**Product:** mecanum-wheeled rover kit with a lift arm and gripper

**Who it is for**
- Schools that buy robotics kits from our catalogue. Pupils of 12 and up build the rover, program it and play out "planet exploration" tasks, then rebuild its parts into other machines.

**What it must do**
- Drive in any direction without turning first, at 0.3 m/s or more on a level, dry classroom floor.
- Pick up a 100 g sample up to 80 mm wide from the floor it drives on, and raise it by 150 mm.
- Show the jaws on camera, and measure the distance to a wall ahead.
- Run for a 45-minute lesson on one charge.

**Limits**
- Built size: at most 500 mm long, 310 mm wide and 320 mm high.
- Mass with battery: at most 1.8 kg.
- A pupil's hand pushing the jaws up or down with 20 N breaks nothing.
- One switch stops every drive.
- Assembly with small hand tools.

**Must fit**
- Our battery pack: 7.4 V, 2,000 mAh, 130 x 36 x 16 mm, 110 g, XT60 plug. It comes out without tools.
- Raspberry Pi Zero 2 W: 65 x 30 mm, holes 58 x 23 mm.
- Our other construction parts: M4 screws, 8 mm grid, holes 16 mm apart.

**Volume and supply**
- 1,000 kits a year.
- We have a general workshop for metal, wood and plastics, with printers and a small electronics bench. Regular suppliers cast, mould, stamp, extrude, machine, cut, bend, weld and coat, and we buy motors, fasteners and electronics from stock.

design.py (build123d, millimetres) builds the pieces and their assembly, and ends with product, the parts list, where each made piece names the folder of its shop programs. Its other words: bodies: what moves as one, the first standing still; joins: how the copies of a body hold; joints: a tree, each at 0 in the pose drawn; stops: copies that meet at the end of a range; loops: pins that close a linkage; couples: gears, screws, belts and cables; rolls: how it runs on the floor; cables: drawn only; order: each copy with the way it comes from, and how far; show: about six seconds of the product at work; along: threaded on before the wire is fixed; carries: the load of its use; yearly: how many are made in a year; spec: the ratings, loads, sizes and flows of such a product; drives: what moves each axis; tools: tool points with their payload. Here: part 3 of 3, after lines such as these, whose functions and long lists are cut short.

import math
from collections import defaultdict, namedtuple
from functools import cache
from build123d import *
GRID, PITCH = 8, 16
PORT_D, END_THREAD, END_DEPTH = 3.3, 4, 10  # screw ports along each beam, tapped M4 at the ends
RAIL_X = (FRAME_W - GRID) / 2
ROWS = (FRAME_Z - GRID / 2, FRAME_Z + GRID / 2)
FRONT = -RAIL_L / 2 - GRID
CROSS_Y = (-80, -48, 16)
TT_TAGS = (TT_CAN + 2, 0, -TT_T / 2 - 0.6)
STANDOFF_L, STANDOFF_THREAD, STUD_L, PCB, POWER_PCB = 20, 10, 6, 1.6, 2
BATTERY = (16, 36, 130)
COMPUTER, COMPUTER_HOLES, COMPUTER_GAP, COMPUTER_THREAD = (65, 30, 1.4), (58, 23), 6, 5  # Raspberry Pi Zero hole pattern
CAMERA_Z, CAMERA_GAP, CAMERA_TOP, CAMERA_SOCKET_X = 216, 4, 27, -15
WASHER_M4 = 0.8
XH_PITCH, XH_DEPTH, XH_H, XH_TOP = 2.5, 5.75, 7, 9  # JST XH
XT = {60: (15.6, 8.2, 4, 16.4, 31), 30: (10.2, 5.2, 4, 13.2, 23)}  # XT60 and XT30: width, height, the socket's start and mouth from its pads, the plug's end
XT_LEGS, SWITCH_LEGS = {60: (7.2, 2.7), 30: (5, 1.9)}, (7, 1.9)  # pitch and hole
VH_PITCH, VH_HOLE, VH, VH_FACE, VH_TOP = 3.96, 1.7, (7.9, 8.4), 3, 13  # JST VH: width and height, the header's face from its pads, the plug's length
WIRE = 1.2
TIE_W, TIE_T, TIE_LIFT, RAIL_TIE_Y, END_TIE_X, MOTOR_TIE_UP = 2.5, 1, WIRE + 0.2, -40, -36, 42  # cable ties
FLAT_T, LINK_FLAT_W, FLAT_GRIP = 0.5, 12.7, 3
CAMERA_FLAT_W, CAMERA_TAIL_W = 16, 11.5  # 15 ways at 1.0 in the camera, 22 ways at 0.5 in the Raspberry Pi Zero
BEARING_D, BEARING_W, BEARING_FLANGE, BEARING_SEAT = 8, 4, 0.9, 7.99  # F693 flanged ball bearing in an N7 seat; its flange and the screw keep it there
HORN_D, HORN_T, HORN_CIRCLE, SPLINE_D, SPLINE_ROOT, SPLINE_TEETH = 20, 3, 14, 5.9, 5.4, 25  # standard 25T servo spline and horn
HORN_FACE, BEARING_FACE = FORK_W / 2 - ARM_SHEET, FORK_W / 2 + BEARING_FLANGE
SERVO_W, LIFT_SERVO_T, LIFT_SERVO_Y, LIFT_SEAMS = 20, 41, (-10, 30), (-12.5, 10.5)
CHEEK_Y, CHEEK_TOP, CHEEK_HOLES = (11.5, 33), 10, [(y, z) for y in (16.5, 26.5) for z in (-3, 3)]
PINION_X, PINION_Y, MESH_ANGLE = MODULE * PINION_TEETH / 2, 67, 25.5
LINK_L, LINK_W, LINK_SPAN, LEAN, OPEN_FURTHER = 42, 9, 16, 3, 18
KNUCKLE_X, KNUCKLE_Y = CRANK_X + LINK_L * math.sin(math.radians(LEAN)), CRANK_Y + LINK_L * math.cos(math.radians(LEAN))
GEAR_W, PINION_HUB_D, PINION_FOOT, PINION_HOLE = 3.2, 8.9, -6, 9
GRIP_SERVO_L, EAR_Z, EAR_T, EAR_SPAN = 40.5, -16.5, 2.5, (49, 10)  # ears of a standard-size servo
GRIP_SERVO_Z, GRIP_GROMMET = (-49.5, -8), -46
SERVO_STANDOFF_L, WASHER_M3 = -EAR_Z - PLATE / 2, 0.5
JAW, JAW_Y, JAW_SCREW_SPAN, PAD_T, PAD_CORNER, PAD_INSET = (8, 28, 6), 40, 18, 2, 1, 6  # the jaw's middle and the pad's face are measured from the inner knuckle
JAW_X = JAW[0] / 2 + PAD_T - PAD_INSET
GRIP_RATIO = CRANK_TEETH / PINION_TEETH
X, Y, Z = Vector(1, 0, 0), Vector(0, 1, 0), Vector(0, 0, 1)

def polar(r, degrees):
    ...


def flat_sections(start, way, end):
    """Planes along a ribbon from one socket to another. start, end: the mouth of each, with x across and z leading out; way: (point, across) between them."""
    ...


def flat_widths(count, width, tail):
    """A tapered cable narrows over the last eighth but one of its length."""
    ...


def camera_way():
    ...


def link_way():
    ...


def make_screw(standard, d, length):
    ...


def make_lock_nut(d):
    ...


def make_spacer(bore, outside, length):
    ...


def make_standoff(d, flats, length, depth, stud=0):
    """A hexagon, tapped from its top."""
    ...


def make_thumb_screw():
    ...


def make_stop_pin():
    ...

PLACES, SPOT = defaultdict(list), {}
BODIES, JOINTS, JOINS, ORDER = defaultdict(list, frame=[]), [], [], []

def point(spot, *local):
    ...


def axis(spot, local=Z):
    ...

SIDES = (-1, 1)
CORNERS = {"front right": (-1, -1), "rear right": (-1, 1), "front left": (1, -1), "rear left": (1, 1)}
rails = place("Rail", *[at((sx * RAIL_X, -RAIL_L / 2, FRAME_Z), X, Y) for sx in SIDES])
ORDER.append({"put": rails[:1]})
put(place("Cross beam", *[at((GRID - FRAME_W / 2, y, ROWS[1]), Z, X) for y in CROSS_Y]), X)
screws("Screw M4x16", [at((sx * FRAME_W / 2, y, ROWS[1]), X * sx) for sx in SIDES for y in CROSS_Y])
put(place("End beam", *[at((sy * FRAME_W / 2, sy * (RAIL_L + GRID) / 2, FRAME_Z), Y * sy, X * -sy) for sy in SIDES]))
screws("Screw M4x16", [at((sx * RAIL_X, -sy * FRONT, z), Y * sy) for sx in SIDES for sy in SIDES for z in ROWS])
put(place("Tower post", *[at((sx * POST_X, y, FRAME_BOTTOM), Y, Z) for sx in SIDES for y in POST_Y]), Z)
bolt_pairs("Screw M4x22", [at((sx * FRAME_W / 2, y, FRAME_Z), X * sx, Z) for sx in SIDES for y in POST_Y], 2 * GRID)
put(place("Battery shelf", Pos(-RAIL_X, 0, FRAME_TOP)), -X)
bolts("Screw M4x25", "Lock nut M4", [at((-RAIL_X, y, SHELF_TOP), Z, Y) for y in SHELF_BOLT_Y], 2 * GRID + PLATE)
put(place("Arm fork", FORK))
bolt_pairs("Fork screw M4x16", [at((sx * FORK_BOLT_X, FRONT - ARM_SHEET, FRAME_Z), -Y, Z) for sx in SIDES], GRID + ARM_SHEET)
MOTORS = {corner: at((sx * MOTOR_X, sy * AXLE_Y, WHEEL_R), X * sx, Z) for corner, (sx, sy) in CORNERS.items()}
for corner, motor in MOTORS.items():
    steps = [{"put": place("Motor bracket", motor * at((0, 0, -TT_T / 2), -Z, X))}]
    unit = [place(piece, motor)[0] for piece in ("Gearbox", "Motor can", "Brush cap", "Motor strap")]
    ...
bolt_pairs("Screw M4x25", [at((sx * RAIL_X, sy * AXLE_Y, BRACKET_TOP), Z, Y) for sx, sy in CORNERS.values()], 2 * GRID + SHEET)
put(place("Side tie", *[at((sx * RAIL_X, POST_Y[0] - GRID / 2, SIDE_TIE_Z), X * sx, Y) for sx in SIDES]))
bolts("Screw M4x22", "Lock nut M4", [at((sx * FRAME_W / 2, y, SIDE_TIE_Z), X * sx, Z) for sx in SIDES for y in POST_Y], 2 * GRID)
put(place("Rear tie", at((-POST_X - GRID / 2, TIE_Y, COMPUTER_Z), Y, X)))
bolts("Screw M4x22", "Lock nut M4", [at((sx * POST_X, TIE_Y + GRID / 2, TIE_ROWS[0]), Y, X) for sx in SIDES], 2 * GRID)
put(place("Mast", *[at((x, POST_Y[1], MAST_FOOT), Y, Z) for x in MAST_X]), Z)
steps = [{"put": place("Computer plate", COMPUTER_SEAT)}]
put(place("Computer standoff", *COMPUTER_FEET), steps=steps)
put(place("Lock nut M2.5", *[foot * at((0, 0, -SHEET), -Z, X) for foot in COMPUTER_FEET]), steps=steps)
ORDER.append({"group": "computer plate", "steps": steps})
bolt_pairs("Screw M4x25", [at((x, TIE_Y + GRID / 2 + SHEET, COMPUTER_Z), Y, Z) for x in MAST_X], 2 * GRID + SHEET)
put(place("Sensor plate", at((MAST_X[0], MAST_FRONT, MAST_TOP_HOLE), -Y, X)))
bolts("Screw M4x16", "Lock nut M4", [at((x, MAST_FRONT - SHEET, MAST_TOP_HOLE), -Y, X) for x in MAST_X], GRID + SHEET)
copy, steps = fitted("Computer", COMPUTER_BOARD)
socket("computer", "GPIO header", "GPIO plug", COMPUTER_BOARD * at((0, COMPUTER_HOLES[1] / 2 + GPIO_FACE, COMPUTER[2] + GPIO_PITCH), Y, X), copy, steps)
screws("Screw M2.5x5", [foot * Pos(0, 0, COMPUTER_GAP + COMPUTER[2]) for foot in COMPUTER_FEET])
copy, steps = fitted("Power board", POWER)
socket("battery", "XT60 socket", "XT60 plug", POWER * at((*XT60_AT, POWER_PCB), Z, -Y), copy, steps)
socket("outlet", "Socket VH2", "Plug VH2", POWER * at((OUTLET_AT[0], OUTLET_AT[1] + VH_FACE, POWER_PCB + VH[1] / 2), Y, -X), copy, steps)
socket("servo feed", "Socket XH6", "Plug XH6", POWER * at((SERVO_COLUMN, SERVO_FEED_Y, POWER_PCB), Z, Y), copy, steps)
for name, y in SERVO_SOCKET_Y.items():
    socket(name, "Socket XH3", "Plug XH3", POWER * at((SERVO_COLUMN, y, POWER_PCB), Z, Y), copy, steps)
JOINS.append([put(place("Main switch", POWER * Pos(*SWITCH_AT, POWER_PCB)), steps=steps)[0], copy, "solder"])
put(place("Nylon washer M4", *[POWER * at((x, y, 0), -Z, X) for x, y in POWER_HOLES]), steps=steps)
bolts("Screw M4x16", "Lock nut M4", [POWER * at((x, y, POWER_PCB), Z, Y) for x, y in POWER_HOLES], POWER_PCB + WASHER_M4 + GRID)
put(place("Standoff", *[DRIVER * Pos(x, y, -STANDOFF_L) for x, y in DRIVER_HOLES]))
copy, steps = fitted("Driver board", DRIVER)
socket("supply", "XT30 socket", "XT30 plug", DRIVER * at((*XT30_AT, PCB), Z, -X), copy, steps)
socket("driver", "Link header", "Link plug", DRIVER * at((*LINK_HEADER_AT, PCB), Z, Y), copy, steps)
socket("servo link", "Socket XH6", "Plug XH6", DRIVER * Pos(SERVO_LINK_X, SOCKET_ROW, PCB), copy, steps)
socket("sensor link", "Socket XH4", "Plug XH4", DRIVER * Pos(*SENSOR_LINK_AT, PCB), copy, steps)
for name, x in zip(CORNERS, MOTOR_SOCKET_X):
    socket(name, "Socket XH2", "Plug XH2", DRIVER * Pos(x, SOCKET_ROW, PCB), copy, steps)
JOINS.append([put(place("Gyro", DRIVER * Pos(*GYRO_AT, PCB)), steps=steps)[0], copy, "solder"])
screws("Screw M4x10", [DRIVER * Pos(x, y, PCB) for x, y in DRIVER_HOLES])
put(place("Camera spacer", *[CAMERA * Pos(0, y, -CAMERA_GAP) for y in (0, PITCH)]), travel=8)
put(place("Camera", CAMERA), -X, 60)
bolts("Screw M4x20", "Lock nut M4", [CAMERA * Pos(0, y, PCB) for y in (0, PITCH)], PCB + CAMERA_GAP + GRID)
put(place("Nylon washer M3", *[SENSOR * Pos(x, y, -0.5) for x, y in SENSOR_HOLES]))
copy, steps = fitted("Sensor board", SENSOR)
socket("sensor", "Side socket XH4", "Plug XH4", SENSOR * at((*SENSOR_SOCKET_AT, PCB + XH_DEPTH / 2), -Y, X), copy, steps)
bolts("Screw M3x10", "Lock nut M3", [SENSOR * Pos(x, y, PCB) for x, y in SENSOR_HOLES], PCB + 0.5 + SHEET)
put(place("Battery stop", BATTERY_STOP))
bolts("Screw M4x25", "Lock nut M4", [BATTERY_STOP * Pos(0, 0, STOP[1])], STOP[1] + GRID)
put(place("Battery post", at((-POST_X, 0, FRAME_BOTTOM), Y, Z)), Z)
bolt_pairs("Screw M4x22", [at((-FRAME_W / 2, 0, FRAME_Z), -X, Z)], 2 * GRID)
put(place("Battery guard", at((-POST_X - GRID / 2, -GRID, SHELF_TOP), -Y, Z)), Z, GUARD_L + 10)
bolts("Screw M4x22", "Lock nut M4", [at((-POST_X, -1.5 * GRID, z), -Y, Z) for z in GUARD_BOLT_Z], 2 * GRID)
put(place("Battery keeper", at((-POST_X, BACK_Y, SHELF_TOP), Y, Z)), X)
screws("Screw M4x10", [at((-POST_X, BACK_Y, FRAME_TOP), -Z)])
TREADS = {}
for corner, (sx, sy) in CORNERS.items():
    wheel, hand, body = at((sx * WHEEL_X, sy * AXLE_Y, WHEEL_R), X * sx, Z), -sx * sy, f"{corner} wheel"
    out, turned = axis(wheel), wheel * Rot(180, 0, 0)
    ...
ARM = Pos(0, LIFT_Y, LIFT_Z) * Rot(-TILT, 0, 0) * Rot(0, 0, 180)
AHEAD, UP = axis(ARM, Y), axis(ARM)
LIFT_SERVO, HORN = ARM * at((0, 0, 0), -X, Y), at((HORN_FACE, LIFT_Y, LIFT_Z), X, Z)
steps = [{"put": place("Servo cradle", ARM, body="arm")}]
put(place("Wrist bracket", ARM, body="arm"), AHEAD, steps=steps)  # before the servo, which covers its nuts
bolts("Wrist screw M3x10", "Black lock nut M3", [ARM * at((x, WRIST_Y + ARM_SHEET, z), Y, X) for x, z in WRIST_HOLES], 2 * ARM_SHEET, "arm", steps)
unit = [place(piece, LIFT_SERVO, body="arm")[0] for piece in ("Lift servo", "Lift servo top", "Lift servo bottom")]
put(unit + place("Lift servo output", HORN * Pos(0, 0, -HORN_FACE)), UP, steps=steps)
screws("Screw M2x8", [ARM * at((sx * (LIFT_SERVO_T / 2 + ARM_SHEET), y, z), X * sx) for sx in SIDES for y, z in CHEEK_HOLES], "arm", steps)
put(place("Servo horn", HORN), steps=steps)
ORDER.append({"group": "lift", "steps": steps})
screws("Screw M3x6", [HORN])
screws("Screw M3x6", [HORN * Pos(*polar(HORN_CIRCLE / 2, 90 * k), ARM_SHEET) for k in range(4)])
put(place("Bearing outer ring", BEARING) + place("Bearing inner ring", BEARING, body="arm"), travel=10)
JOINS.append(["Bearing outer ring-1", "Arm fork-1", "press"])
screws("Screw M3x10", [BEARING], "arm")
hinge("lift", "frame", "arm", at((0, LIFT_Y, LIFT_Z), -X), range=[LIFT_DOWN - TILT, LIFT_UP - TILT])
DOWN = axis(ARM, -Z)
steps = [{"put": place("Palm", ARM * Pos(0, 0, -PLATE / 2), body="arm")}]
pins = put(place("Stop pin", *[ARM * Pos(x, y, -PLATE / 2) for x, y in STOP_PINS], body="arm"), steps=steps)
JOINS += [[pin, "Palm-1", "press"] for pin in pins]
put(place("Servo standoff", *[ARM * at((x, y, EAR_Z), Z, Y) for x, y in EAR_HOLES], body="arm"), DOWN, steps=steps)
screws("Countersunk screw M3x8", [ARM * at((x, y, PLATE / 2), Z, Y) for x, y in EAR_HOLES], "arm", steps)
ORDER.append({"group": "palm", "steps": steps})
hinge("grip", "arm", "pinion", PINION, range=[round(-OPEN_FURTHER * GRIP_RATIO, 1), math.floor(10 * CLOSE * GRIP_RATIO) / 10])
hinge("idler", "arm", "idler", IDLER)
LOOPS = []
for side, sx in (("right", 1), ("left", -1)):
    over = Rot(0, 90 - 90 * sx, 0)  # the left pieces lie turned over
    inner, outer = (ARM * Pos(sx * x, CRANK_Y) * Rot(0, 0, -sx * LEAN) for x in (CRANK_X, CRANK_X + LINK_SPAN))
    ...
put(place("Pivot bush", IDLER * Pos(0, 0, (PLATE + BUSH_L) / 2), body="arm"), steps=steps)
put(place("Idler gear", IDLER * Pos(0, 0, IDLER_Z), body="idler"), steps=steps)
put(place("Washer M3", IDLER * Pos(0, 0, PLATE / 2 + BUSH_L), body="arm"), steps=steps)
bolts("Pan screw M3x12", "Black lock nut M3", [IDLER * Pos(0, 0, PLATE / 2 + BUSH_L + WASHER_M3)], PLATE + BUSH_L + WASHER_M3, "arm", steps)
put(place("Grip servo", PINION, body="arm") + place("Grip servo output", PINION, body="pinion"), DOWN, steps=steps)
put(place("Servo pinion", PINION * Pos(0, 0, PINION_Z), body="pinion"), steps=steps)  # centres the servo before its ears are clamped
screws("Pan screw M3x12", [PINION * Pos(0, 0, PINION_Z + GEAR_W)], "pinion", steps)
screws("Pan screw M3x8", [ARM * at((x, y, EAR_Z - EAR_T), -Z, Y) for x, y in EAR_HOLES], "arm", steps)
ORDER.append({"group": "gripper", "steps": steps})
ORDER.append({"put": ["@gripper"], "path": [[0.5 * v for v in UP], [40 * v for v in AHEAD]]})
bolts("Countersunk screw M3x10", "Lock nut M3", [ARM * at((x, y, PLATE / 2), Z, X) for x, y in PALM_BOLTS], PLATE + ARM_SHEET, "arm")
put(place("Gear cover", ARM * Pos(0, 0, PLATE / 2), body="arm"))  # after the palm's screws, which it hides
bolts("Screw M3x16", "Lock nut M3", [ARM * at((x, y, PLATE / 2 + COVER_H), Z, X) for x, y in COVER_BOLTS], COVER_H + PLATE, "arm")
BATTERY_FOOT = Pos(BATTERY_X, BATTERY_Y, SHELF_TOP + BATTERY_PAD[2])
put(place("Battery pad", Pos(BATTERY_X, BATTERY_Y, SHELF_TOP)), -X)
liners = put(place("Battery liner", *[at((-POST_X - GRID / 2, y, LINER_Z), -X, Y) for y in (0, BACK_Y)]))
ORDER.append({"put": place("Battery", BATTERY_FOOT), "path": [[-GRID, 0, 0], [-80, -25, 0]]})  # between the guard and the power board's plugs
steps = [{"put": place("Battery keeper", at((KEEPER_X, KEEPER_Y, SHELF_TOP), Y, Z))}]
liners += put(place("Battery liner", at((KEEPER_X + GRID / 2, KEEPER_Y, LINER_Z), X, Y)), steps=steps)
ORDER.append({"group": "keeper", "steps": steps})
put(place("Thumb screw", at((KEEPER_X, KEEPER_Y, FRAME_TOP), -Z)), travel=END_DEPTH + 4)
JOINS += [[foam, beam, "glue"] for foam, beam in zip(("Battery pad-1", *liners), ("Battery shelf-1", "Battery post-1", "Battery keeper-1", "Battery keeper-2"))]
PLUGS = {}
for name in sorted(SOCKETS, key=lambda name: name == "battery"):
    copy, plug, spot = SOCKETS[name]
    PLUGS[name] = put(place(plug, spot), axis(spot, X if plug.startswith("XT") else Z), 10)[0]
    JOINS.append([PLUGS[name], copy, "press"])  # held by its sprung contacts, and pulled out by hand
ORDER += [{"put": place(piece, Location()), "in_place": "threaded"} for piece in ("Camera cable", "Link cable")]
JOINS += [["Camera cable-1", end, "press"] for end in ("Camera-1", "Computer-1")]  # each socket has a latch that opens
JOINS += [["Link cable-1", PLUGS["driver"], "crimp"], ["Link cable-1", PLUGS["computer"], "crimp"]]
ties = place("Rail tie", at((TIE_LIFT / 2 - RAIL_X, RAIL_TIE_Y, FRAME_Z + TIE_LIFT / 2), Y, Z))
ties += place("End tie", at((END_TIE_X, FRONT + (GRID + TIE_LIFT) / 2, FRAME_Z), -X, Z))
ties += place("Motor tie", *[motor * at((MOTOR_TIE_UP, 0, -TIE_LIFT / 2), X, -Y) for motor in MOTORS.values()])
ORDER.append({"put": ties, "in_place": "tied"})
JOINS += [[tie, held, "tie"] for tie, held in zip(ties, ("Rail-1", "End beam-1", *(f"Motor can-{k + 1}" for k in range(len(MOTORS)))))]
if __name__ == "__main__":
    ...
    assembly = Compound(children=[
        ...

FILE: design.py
        *[p * make_standoff(4, 7, STANDOFF_L, STANDOFF_THREAD, STUD_L) for p in PLACES["Standoff"]],  # Standoff
        *[p * make_standoff(3, 5.5, SERVO_STANDOFF_L, SERVO_STANDOFF_L) for p in PLACES["Servo standoff"]],  # Servo standoff
        *[p * make_standoff(2.5, 5, COMPUTER_GAP, COMPUTER_THREAD, STUD_L) for p in PLACES["Computer standoff"]],  # Computer standoff
        *[p * make_spacer(4.2, 7, CAMERA_GAP) for p in PLACES["Camera spacer"]],  # Camera spacer
        *[p * make_spacer(4.3, 9, WASHER_M4) for p in PLACES["Nylon washer M4"]],  # Nylon washer M4
        *[p * make_spacer(3.2, 7, 0.5) for p in PLACES["Nylon washer M3"]],  # Nylon washer M3
        *[p * make_spacer(3.2, 7, WASHER_M3) for p in PLACES["Washer M3"]],  # Washer M3
        *[p * make_stop_pin() for p in PLACES["Stop pin"]],  # Stop pin
        *[p * make_thumb_screw() for p in PLACES["Thumb screw"]],  # Thumb screw
        *[p * make_screw("ISO7380", 4, 10) for p in PLACES["Screw M4x10"]],  # Screw M4x10
        *[p * make_screw("ISO7380", 4, 16) for p in PLACES["Fork screw M4x16"]],  # Fork screw M4x16
        *[p * make_screw("ISO7380", 4, 16) for p in PLACES["Screw M4x16"]],  # Screw M4x16
        *[p * make_screw("ISO7380", 4, 20) for p in PLACES["Screw M4x20"]],  # Screw M4x20
        *[p * make_screw("ISO7380", 4, 22) for p in PLACES["Screw M4x22"]],  # Screw M4x22
        *[p * make_screw("ISO7380", 4, 25) for p in PLACES["Screw M4x25"]],  # Screw M4x25
        *[p * make_screw("ISO7380", 3, 6) for p in PLACES["Screw M3x6"]],  # Screw M3x6
        *[p * make_screw("ISO7380", 3, 10) for p in PLACES["Wrist screw M3x10"]],  # Wrist screw M3x10
        *[p * make_screw("ISO7380", 3, 10) for p in PLACES["Screw M3x10"]],  # Screw M3x10
        *[p * make_screw("ISO7380", 3, 16) for p in PLACES["Screw M3x16"]],  # Screw M3x16
        *[p * make_screw("ISO7380", 3, 20) for p in PLACES["Screw M3x20"]],  # Screw M3x20
        *[p * make_screw("ISO7380", 3, 25) for p in PLACES["Screw M3x25"]],  # Screw M3x25
        *[p * make_screw("ISO7380", 2.5, 5) for p in PLACES["Screw M2.5x5"]],  # Screw M2.5x5
        *[p * make_screw("ISO7045", 2, 8) for p in PLACES["Screw M2x8"]],  # Screw M2x8
        *[p * make_screw("ISO7045", 3, 8) for p in PLACES["Pan screw M3x8"]],  # Pan screw M3x8
        *[p * make_screw("ISO7045", 3, 12) for p in PLACES["Pan screw M3x12"]],  # Pan screw M3x12
        *[p * make_screw("ISO7045", 3, 14) for p in PLACES["Pan screw M3x14"]],  # Pan screw M3x14
        *[p * make_screw("ISO10642", 3, 10) for p in PLACES["Countersunk screw M3x10"]],  # Countersunk screw M3x10
        *[p * make_screw("ISO10642", 3, 8) for p in PLACES["Countersunk screw M3x8"]],  # Countersunk screw M3x8
        *[p * make_screw("TAPPING", 2.2, 9.5) for p in PLACES["Tapping screw 2.2x9.5"]],  # Tapping screw 2.2x9.5
        *[p * make_screw("TAPPING", 2.2, 25) for p in PLACES["Tapping screw 2.2x25"]],  # Tapping screw 2.2x25
        *[p * make_lock_nut(4) for p in PLACES["Lock nut M4"]],  # Lock nut M4
        *[p * make_lock_nut(3) for p in PLACES["Lock nut M3"]],  # Lock nut M3
        *[p * make_lock_nut(3) for p in PLACES["Black lock nut M3"]],  # Black lock nut M3
        *[p * make_lock_nut(2.5) for p in PLACES["Lock nut M2.5"]],  # Lock nut M2.5
    ])


def made(material, finish, *names):
    return {name: {"folder": name.lower().replace(" ", "_"), "material": material, "finish": finish} for name in names}


def bought(name, finish, material, grams, **more):
    return {"bought": name, "finish": finish, "material": material, "grams": grams, **more}


def tapped(d, pitch, start, depth):
    """A tapped hole along z in a bought piece."""
    return {"male": False, "d": d, "pitch": pitch, "from": list(start), "to": [*start[:2], start[2] + depth]}


def stud(d, pitch, length):
    return {**tapped(d, pitch, (0, 0, 0), -length), "male": True}


def lead(d, finishes, *way, spacing=None):
    """One wire for each finish, in a row, or in two if there are four or more; at both ends they spread to their terminals.
    way: points of the frame, or (body, point, heading[, row[, pitch]]) at the ends and where the lead is held."""
    stops = [stop if isinstance(stop[0], str) else ("frame", stop) for stop in way]
    points, count = [Vector(stop[1]) for stop in stops], len(finishes)
    wires, row = [{"d": d, "finish": finish, "through": []} for finish in finishes], Vector(0, 0, 0)
    for k, stop in enumerate(stops):
        heading = (Vector(stop[2]) if len(stop) > 2 else (points[k + 1] - points[k]).normalized() + (points[k] - points[k - 1]).normalized()).normalized()
        row = Vector(stop[3]) if len(stop) > 3 else row + Z * 0.5
        row = (row - heading * row.dot(heading)).normalized()
        for n, wire in enumerate(wires):
            if k in (0, len(stops) - 1):
                aside = row * ((count - 1) / 2 - n) * (stop[4] if len(stop) > 4 else spacing or d)
            else:
                aside = (row * (count / 4 - 0.5 - n // 2) + heading.cross(row) * (0.5 - n % 2) if count >= 4 else row * ((count - 1) / 2 - n)) * d
            wire["through"].append([stop[0], [round(v, 1) for v in points[k] + aside], [round(v, 2) for v in heading]])
    return wires


def flat_lead(start, way, end, width, tail):
    """The supply and return cores along the two edges of a flat cable, from contact to contact."""
    sections = flat_sections(start, way, end)[::2]
    widths = [width, *flat_widths(len(sections), width, tail), tail]
    sections = [sections[0].offset(-FLAT_GRIP - 0.5), *sections, sections[-1].offset(FLAT_GRIP + 0.5)]
    return [{"d": FLAT_T, "finish": WHITE, "through": [["frame", point(s.location, side * w / 2, 0, 0), axis(s.location)] for s, w in zip(sections, widths)]} for side in SIDES]


def plug_end(name, leaving=1):
    """The back of a plug: the wires' heading, the row that they stand in, and their pitch. A lead's first core is the last pin of an XH plug, and pin 1 of the VH plug."""
    spot = SPOT[PLUGS[name]]
    if size := {"battery": 60, "supply": 30}.get(name):
        return "frame", point(spot, XT[size][4], 0, XT[size][1] / 2), axis(spot, X * leaving), axis(spot, Y), XT_LEGS[size][0]
    if name == "outlet":
        return "frame", point(spot, 0, 0, VH_TOP), axis(spot, Z * leaving), axis(spot, -X), VH_PITCH
    return "frame", point(spot, 0, 0, XH_TOP), axis(spot, Z * leaving), axis(spot, X), XH_PITCH


def motor_lead(corner, *way):
    """It turns up beside the motor and passes under the tie, which keeps any pull off the solder tags"""
    motor, turn, low, side = MOTORS[corner], 4.5, MOTOR_TIE_UP - 2, TT_TAGS[2]
    bend = (((low, 0, side - 2 * turn), -X), ((low - turn, 0, side - turn), Z), ((low, 0, side), X), (TT_TAGS, X))
    return lead(WIRE, [WHITE] * 2, plug_end(corner), *way, *[("frame", point(motor, *stop), axis(motor, heading), Y) for stop, heading in bend], spacing=XH_PITCH)


WHITE, RED, DARK = "white plastic", "#c2262c plastic", "black plastic"
TIED = (GRID + TIE_LIFT) / 2
CABLES = [
    *lead(2.2, [DARK, RED], plug_end("battery"), (-85, 29, 56), (-78, 12, 53), (-72, -8, 56), (-69, -22, 68),
          ("frame", point(BATTERY_FOOT, -3, -BATTERY[1] / 2, 9), Y), spacing=5),
    *lead(2.2, [RED, DARK], plug_end("outlet"), (-97, 42, 150), (-115, 52, 164), (-119, 54, 181), (-105, 50, 198), (-87, 41, 207), plug_end("supply", -1)),
    *lead(WIRE, [RED] * 6, plug_end("servo feed"), (-110, 21, 116), (-130, 34, 122), (-139, 52, 135), (-133, 58, 157), (-117, 60, 184),
          (-92, 58, 209), (-72, 50, 226), (-56, 42, 245), (-42, 36, 249), (-32, 33, 237), plug_end("servo link", -1)),
    *lead(WIRE, [WHITE] * 4, plug_end("sensor"), (8, 67, 247), (15, 65, 234), (25, 55, 230), (34, 45, 227), plug_end("sensor link", -1)),
    *flat_lead(*camera_way(), CAMERA_FLAT_W, CAMERA_TAIL_W),
    *flat_lead(*link_way(), LINK_FLAT_W, LINK_FLAT_W),
    *motor_lead("front right", (5, 27, 230), (17, 18, 232), (30, 6, 219), (39, -4, 189), (35, -8, 157), (14, -12, 141), (-9, -24, 124), (-40, -42, 114), (-58, -60, 104)),
    *motor_lead("rear right", (3, 33, 234), (-14, 28, 238), (-33, 22, 227), (-40, 21, 203), (-38, 26, 170), (-35, 36, 130), (-36, 58, 106), (-52, 67, 101)),
    *motor_lead("front left", (25, 24, 227), (40, 14, 217), (47, 12, 193), (34, 12, 175), (15, 10, 163), (6, 6, 147), (6, -4, 115), (17, -16, 86),
                (34, -27, 74), (48, -37, 84), (54, -51, 99), (62, -64, 98)),
    *motor_lead("rear left", (25, 22, 222), (23, 13, 204), (9, 6, 180), (-10, 6, 170), (-27, 12, 173), (-29, 21, 188), (-15, 27, 197), (6, 26, 196), (28, 20, 188),
                (50, 22, 167), (42, 24, 149), (28, 26, 138), (40, 28, 121), (72, 28, 104), (86, 30, 86), (78, 33, 68), (65, 38, 77), (60, 47, 96), (63, 62, 99)),
    *lead(WIRE, [WHITE, RED, DARK], plug_end("lift"), (-102, 21, 94), (-106, 13, 81), (-101, 5, 69), (-90, -7, 65), (-78, -24, 71),
          ("frame", (-RAIL_X, RAIL_TIE_Y, ROWS[1] + TIED), -Y, X), (-49, -60, 75), (-42, -82, 76), (-32, -104, 81), (-24, -124, 85),
          ("frame", (-21, -136, 68), -Z, X), ("frame", (-20, -126, 52), Y, X), ("frame", (-16, -118, 60), Z, X), ("frame", (-15, -125, 70), -Y, X),  # a loop for the lift's swing
          ("arm", point(ARM, LIFT_SERVO_T / 2 - 5, LIFT_SERVO_Y[0] - 7, 2), axis(ARM, Y - 1.1 * Z), X),
          ("arm", point(LIFT_SERVO, LIFT_SERVO_Y[0] - 1.5, 0, 5 - LIFT_SERVO_T / 2), AHEAD)),
    # The gripper's lead is tied along the frame, not left to trail where the wheels run, and hangs in a loop under the arm
    *lead(WIRE, [WHITE, DARK, DARK], plug_end("grip"), (-102, 18, 124), (-116, 12, 99), (-119, 8, 67), (-106, 1, 47), (-80, -6, 44), (-57, -10, 46), (-47, -22, 52),
          ("frame", (TIED - RAIL_X, RAIL_TIE_Y, ROWS[0]), -Y, Z), ("frame", (TIED - RAIL_X, CROSS_Y[0], ROWS[0]), -Y, Z),
          ("frame", (END_TIE_X, FRONT + GRID / 2 + TIED, ROWS[0]), X, Z), (-24, -92, 49), (-12, -99, 32), ("frame", (0, -135, 14), (0.3, -1, 0)),
          ("arm", point(ARM, -30, PINION_Y - 10, GRIP_GROMMET), AHEAD), ("arm", point(ARM, -GRIP_SERVO_L / 2 - 2, PINION_Y, GRIP_GROMMET), -X)),
]

SILVER, GREY, SLATE, BLACK = (f"{colour} anodised aluminium" for colour in ("#a9b0ba", "#787d8c", "#50535c", "#17181b"))
TT = "TT gear motor 3-6 V 1:90, 0.15 N m stall, double shaft"
LIFT = "double-shaft digital servo 6 V 1.5 N m, 25T spline"
GRIP = "standard servo 6 V 1.1 N m, metal gears, 25T spline"
F693 = "flanged ball bearing F693ZZ 3 x 8 x 4"
WHEELS = [f"{corner} wheel" for corner in CORNERS]
STANDARDS = {"Screw M2x": "ISO7045", "Screw M2.5": "ISO7380", "Screw M3": "ISO7380", "Screw M4": "ISO7380", "Fork screw": "ISO7380", "Wrist screw": "ISO7380",
             "Pan screw": "ISO7045", "Countersunk": "ISO10642", "Tapping": "TAPPING", "Lock nut": "ISO10511", "Black lock nut": "ISO10511"}
BLACKENED = ("Fork screw", "Wrist screw", "Screw M2x", "Screw M3x16", "Screw M3x20", "Countersunk", "Black")

product = {
    "name": "Mecanum rover kit with lift arm and gripper",
    "yearly": 1000,
    "pieces": {
        **made("aluminium 6063-T6", SILVER, "Rail", "End beam", "Cross beam", "Twin nut"),
        **made("aluminium 6063-T6", SLATE, "Tower post", "Side tie", "Rear tie", "Mast", "Battery post"),
        **made("aluminium 6063-T6", GREY, "Battery guard", "Battery keeper"),
        **made("aluminium 5052-H32", SILVER, "Motor bracket", "Sensor plate"),
        **made("aluminium 5052-H32", BLACK, "Computer plate", "Arm fork", "Servo cradle", "Wrist bracket"),
        **made("aluminium 6061-T6", BLACK, "Battery shelf", "Palm", "Finger", "Link", "Right crank", "Left crank"),
        **made("PA6", "black plastic", "Jaw block", "Lower jaw block", "Battery stop"),
        **made("ABS", "black plastic", "Gear cover"),
        **made("aluminium 7075-T6", BLACK, "Servo pinion", "Idler gear"),
        **made("brass C360", "brass", "Pivot bush"),
        **made("rubber NR", "black rubber", "Jaw pad"),
        **made("foam", "black rubber", "Battery pad", "Battery liner"),
        **made("ABS", "#15171c plastic", "Hub half RH", "Hub half LH"),
        **made("ABS", "#dcdee3 paint", "Hub cap"),
        **made("PA6", "white plastic", "Wheel coupling"),
        **made("PP", "white plastic", "Roller core"),
        **made("TPE", "black rubber", "Roller tread"),
        **made("stainless steel 304", "stainless steel", "Roller pin"),
        **made("FR4", "black plastic", "Power board", "Driver board", "Sensor board"),
        "Gearbox": bought(TT, "#dcd014 plastic", "ABS", 11),
        "Motor can": bought(TT, "zinc steel", "steel", 15),
        "Brush cap": bought(TT, "#63666c plastic", "PA6", 1.5),
        "Motor strap": bought(TT, "clear", "PVC", 0.5),
        "Motor shaft": bought(TT, "white plastic", "acetal (POM)", 2),
        "Lift servo": bought(LIFT, "#a3122e paint", "aluminium", 32),
        "Lift servo top": bought(LIFT, "black plastic", "PA6-GF30", 17, threads=[tapped(2, 0.4, (*hole, LIFT_SERVO_T / 2), -6) for hole in CHEEK_HOLES]),
        "Lift servo bottom": bought(LIFT, "black plastic", "PA6-GF30", 6, threads=[tapped(2, 0.4, (*hole, -LIFT_SERVO_T / 2), 6) for hole in CHEEK_HOLES] + [tapped(3, 0.5, (0, 0, BEARING_W - BEARING_FACE), 8)]),
        "Lift servo output": bought(LIFT, "brass", "brass", 5, threads=[tapped(3, 0.5, (0, 0, HORN_FACE - 1), -7)]),
        "Servo horn": bought("round aluminium servo horn 25T, 20 mm, 4 x M3", "aluminium", "aluminium", 2, threads=[tapped(3, 0.5, (*polar(HORN_CIRCLE / 2, 90 * k), 0), -HORN_T) for k in range(4)]),

        "Bearing outer ring": bought(F693, "steel", "bearing steel 100Cr6", 0.7),
        "Bearing inner ring": bought(F693, "steel", "bearing steel 100Cr6", 0.3),
        "Grip servo": bought(GRIP, "#141517 plastic", "PA6-GF30", 50),
        "Grip servo output": bought(GRIP, "brass", "brass", 5, threads=[tapped(3, 0.5, (0, 0, PINION_FOOT + 4), -7)]),
        "Battery": bought("lithium polymer battery 2S 7.4 V 2000 mAh 10 A, with protection and balancing board and thermistor", "#f57c0c plastic", "PVC", 110),
        "Computer": bought("single-board computer Raspberry Pi Zero 2 W, 65 x 30, 5 V 2 W", "#1d2622 plastic", "FR4", 10),
        "Camera": bought("camera module 5 MP 3.3 V, 40 x 33, wide-angle lens 120 x 90 degrees", "#131416 plastic", "FR4", 5),
        "Gyro": bought("three-axis gyro LSM6DSO, 3.3 V", "black plastic", "PA6-GF30", 0.02),
        "Main switch": bought("right-angle toggle switch SPST 10 A 28 V DC", "black plastic", "PA6-GF30", 5),
        "Socket VH2": bought("JST VH side-entry header S2P-VH 10 A", "#1c1d20 plastic", "PA6", 0.7),
        "Plug VH2": bought("JST VH housing VHR-2N 10 A", RED, "PA6", 0.8),
        "XT60 socket": bought("XT60PW-M board connector 45 A", "#f2b60f plastic", "PA6", 3.5),
        "XT60 plug": bought("XT60H-F cable connector 45 A", "#f2b60f plastic", "PA6", 4),
        "XT30 socket": bought("XT30PW-M board connector 15 A", "#f2b60f plastic", "PA6", 1.2),
        "XT30 plug": bought("XT30U-F cable connector 15 A", "#f2b60f plastic", "PA6", 1),
        **{f"Socket XH{n}": bought(f"JST XH header B{n}B-XH-A 3 A", "#efece0 plastic", "PA6", 0.1 * n) for n in (2, 3, 4, 6)},
        **{f"Plug XH{n}": bought(f"JST XH housing XHP-{n} 3 A", "#efece0 plastic", "PA6", 0.1 * n) for n in (2, 3, 4, 6)},
        "Side socket XH4": bought("JST XH side-entry header S4B-XH-A 3 A", "#efece0 plastic", "PA6", 0.4),
        "Link header": bought("box header 2 x 5, pitch 2.54", "black plastic", "PBT-GF30", 1.2),
        "Link plug": bought("IDC connector 2 x 5, pitch 2.54", "#c9cacc plastic", "PBT-GF30", 1.2),
        "GPIO header": bought("right-angle pin header 2 x 20, pitch 2.54", "black plastic", "PBT-GF30", 3.5),
        "GPIO plug": bought("IDC connector 2 x 20, pitch 2.54, with strain relief and polarising key", "#c9cacc plastic", "PBT-GF30", 4.5),
        "Link cable": bought("ribbon cable 10-way, 200 mm", "white plastic", "PVC", 3, flexible=True),
        "Camera cable": bought("flat flexible camera cable for Raspberry Pi Zero, 15-way to 22-way, 200 mm", "white plastic", "PET", 1.5, flexible=True),
        **{f"{where} tie": bought("nylon cable tie 2.5 x 100", "white plastic", "PA6", 0.2, flexible=True) for where in ("Rail", "End", "Motor")},
        "Standoff": bought("nylon hexagon standoff M4 x 20, male-female", "black plastic", "PA6", 0.9, threads=[tapped(4, 0.7, (0, 0, STANDOFF_L), -STANDOFF_THREAD), stud(4, 0.7, STUD_L)]),
        "Servo standoff": bought("aluminium hexagon standoff M3 x 15, tapped through", BLACK, "aluminium", 0.8, threads=[tapped(3, 0.5, (0, 0, 0), SERVO_STANDOFF_L)]),
        "Computer standoff": bought("nylon hexagon standoff M2.5 x 6, male-female", "black plastic", "PA6", 0.15, threads=[tapped(2.5, 0.45, (0, 0, COMPUTER_GAP), -COMPUTER_THREAD), stud(2.5, 0.45, STUD_L)]),
        "Thumb screw": bought("thumb screw M4 x 10 with knurled plastic head", "black plastic", "steel", 2, threads=[stud(4, 0.7, END_DEPTH)]),
        "Stop pin": {"bought": "ISO2338 3x6"},
        "Camera spacer": bought("nylon spacer 4.2 x 7 x 4", "black plastic", "PA6", 0.1),
        "Nylon washer M4": {"bought": "NYLON M4"},
        "Nylon washer M3": {"bought": "NYLON M3"},
        "Washer M3": {"bought": "ISO7089 M3"},
        # Screws that end in tapped metal (beam ends, twin nuts, servo standoffs, horn, both splines) have a locking patch to DIN 267-28
        **{name: {"bought": f"{standard} {name.split()[-1]}", "finish": "blackened steel" if name.startswith(BLACKENED) else "zinc steel"} for name in PLACES for kind, standard in STANDARDS.items() if name.startswith(kind)},
    },
    "bodies": BODIES,
    "joins": JOINS,
    "joints": JOINTS,
    "stops": [{"joint": "grip", "at": round(-OPEN_FURTHER * GRIP_RATIO, 1), "between": ["Left crank-1", "Stop pin-2"]}],
    "loops": LOOPS,
    "couples": [
        {"follows": "idler", "drive": "grip", "ratio": -1, "between": ["Idler gear-1", "Servo pinion-1"]},
        {"follows": "left crank", "drive": "grip", "ratio": -1 / GRIP_RATIO, "between": ["Left crank-1", "Servo pinion-1"]},
        {"follows": "right crank", "drive": "idler", "ratio": -1 / GRIP_RATIO, "between": ["Right crank-1", "Idler gear-1"]},
    ],
    "drives": [
        *[{"joint": wheel, "by": [f"Gearbox-{k}", f"Motor shaft-{k}"], "rated": 0.06, "peak": 0.15, "speed": 720} for k, wheel in enumerate(WHEELS, 1)],
        {"joint": "lift", "by": ["Lift servo output-1", "Lift servo top-1"], "rated": 0.6, "peak": 1.5, "speed": 375},
        {"joint": "grip", "by": ["Grip servo-1", "Grip servo output-1"], "rated": 0.4, "peak": 1.1, "speed": 350},
    ],
    "tools": [{"on": "Palm-1", "at": point(ARM, 0, KNUCKLE_Y + JAW_Y, 0), "payload_kg": 0.1}],  # midway between the open jaws, which draw back 12 as they close
    "carries": [{"on": ["Finger-1", "Finger-2"], "newtons": 1}],
    "rolls": {"along": [0, -1, 0], "wheels": [[wheel, *TREADS[wheel]] for wheel in WHEELS]},
    # Battery rail: 2S pack, 7.4 V, 10 A, through the XT60 plug, an 8 A fuse in its holder and the main switch, which cuts every drive,
    #   then by the red and black lead from its VH plug to the XT30 plug of the driver board. The pack is charged in place at its XT60 plug.
    #   Every plug is keyed, and sockets for different duties differ in kind or in their number of ways.
    # Motor rail: the battery rail; two DRV8833 give four bridges of 1.5 A, each chopped at 1.25 A by its sense resistor. An STM32F030 pulses
    #   them at 20 kHz, to a mean of 6 V at most by the measured battery voltage, and ramps them at 1.5 m/s2, where 2.5 would lift
    #   the rear wheels with the payload held out. Each wheel motor (1.2 A stalled) has a white two-core lead from its own XH2 socket.
    #   With a sample in the jaws, and on every diagonal, it speeds up at only 0.1 m/s2. There are no encoders or brakes; the STM32 holds the heading by a gyro beside it.
    # Lift rail and grip rail: a TPS5430 each, 6 V, 3 A, for a servo of 2.5 A stalled; on a flat pack they sink to 5 V, at which it still works.
    #   The red XH6 lead has a pulse, a supply and a return core for each servo; on the power board two XH3 sockets feed the servos' three-wire
    #   leads. Each return runs through a shunt, by which the STM32 eases its 50 Hz pulse until the servo holds at its rated 0.9 A.
    # Logic rail: TPS5430, 5 V, 2 A, behind a diode, so that a USB lead on the computer feeds no drive. The ribbon joins pins 1 to 10 of the
    #   Raspberry Pi's header one to one: 5 V, ground, the serial line to the STM32, I2C to the sensor, and GPIO4, which wakes the bridges.
    # Sensor rail: AMS1117, 3.3 V, 0.8 A, for the STM32, the gyro and the range sensor (I2C, white XH4 lead).
    #   The camera has its supply and its data from the computer by the flat cable.
    "cables": CABLES,
    "order": ORDER,
    "show": [
        {"move": {"roll": 150, "grip": -29, "lift": -22}, "seconds": 1.5},
        {"move": {"grip": 60}, "seconds": 1},
        {"move": {"lift": 45}, "seconds": 1.2},
        {"move": {"roll": 0}, "seconds": 1.3},
        {"move": {"lift": 0}, "seconds": 0.8},
        {"move": {"grip": 0}, "seconds": 0.6},
    ],
    "spec": {
        "grams": 1620,
        "volts": 7.4,
        "work": [{"drive": "grip", "by": "motor", "out": "left crank", "travel": 65, "newtons": 250, "rated": 400}],
        # A hand on the jaws: at 19 N, which is 3 N m, the lift servo gives way.
        "loads": [{"on": "Finger-1", "newtons": 19, "way": way, "at": point(ARM, KNUCKLE_X + JAW_X, KNUCKLE_Y + JAW_Y, 0)} for way in (UP, DOWN)],
    },
}
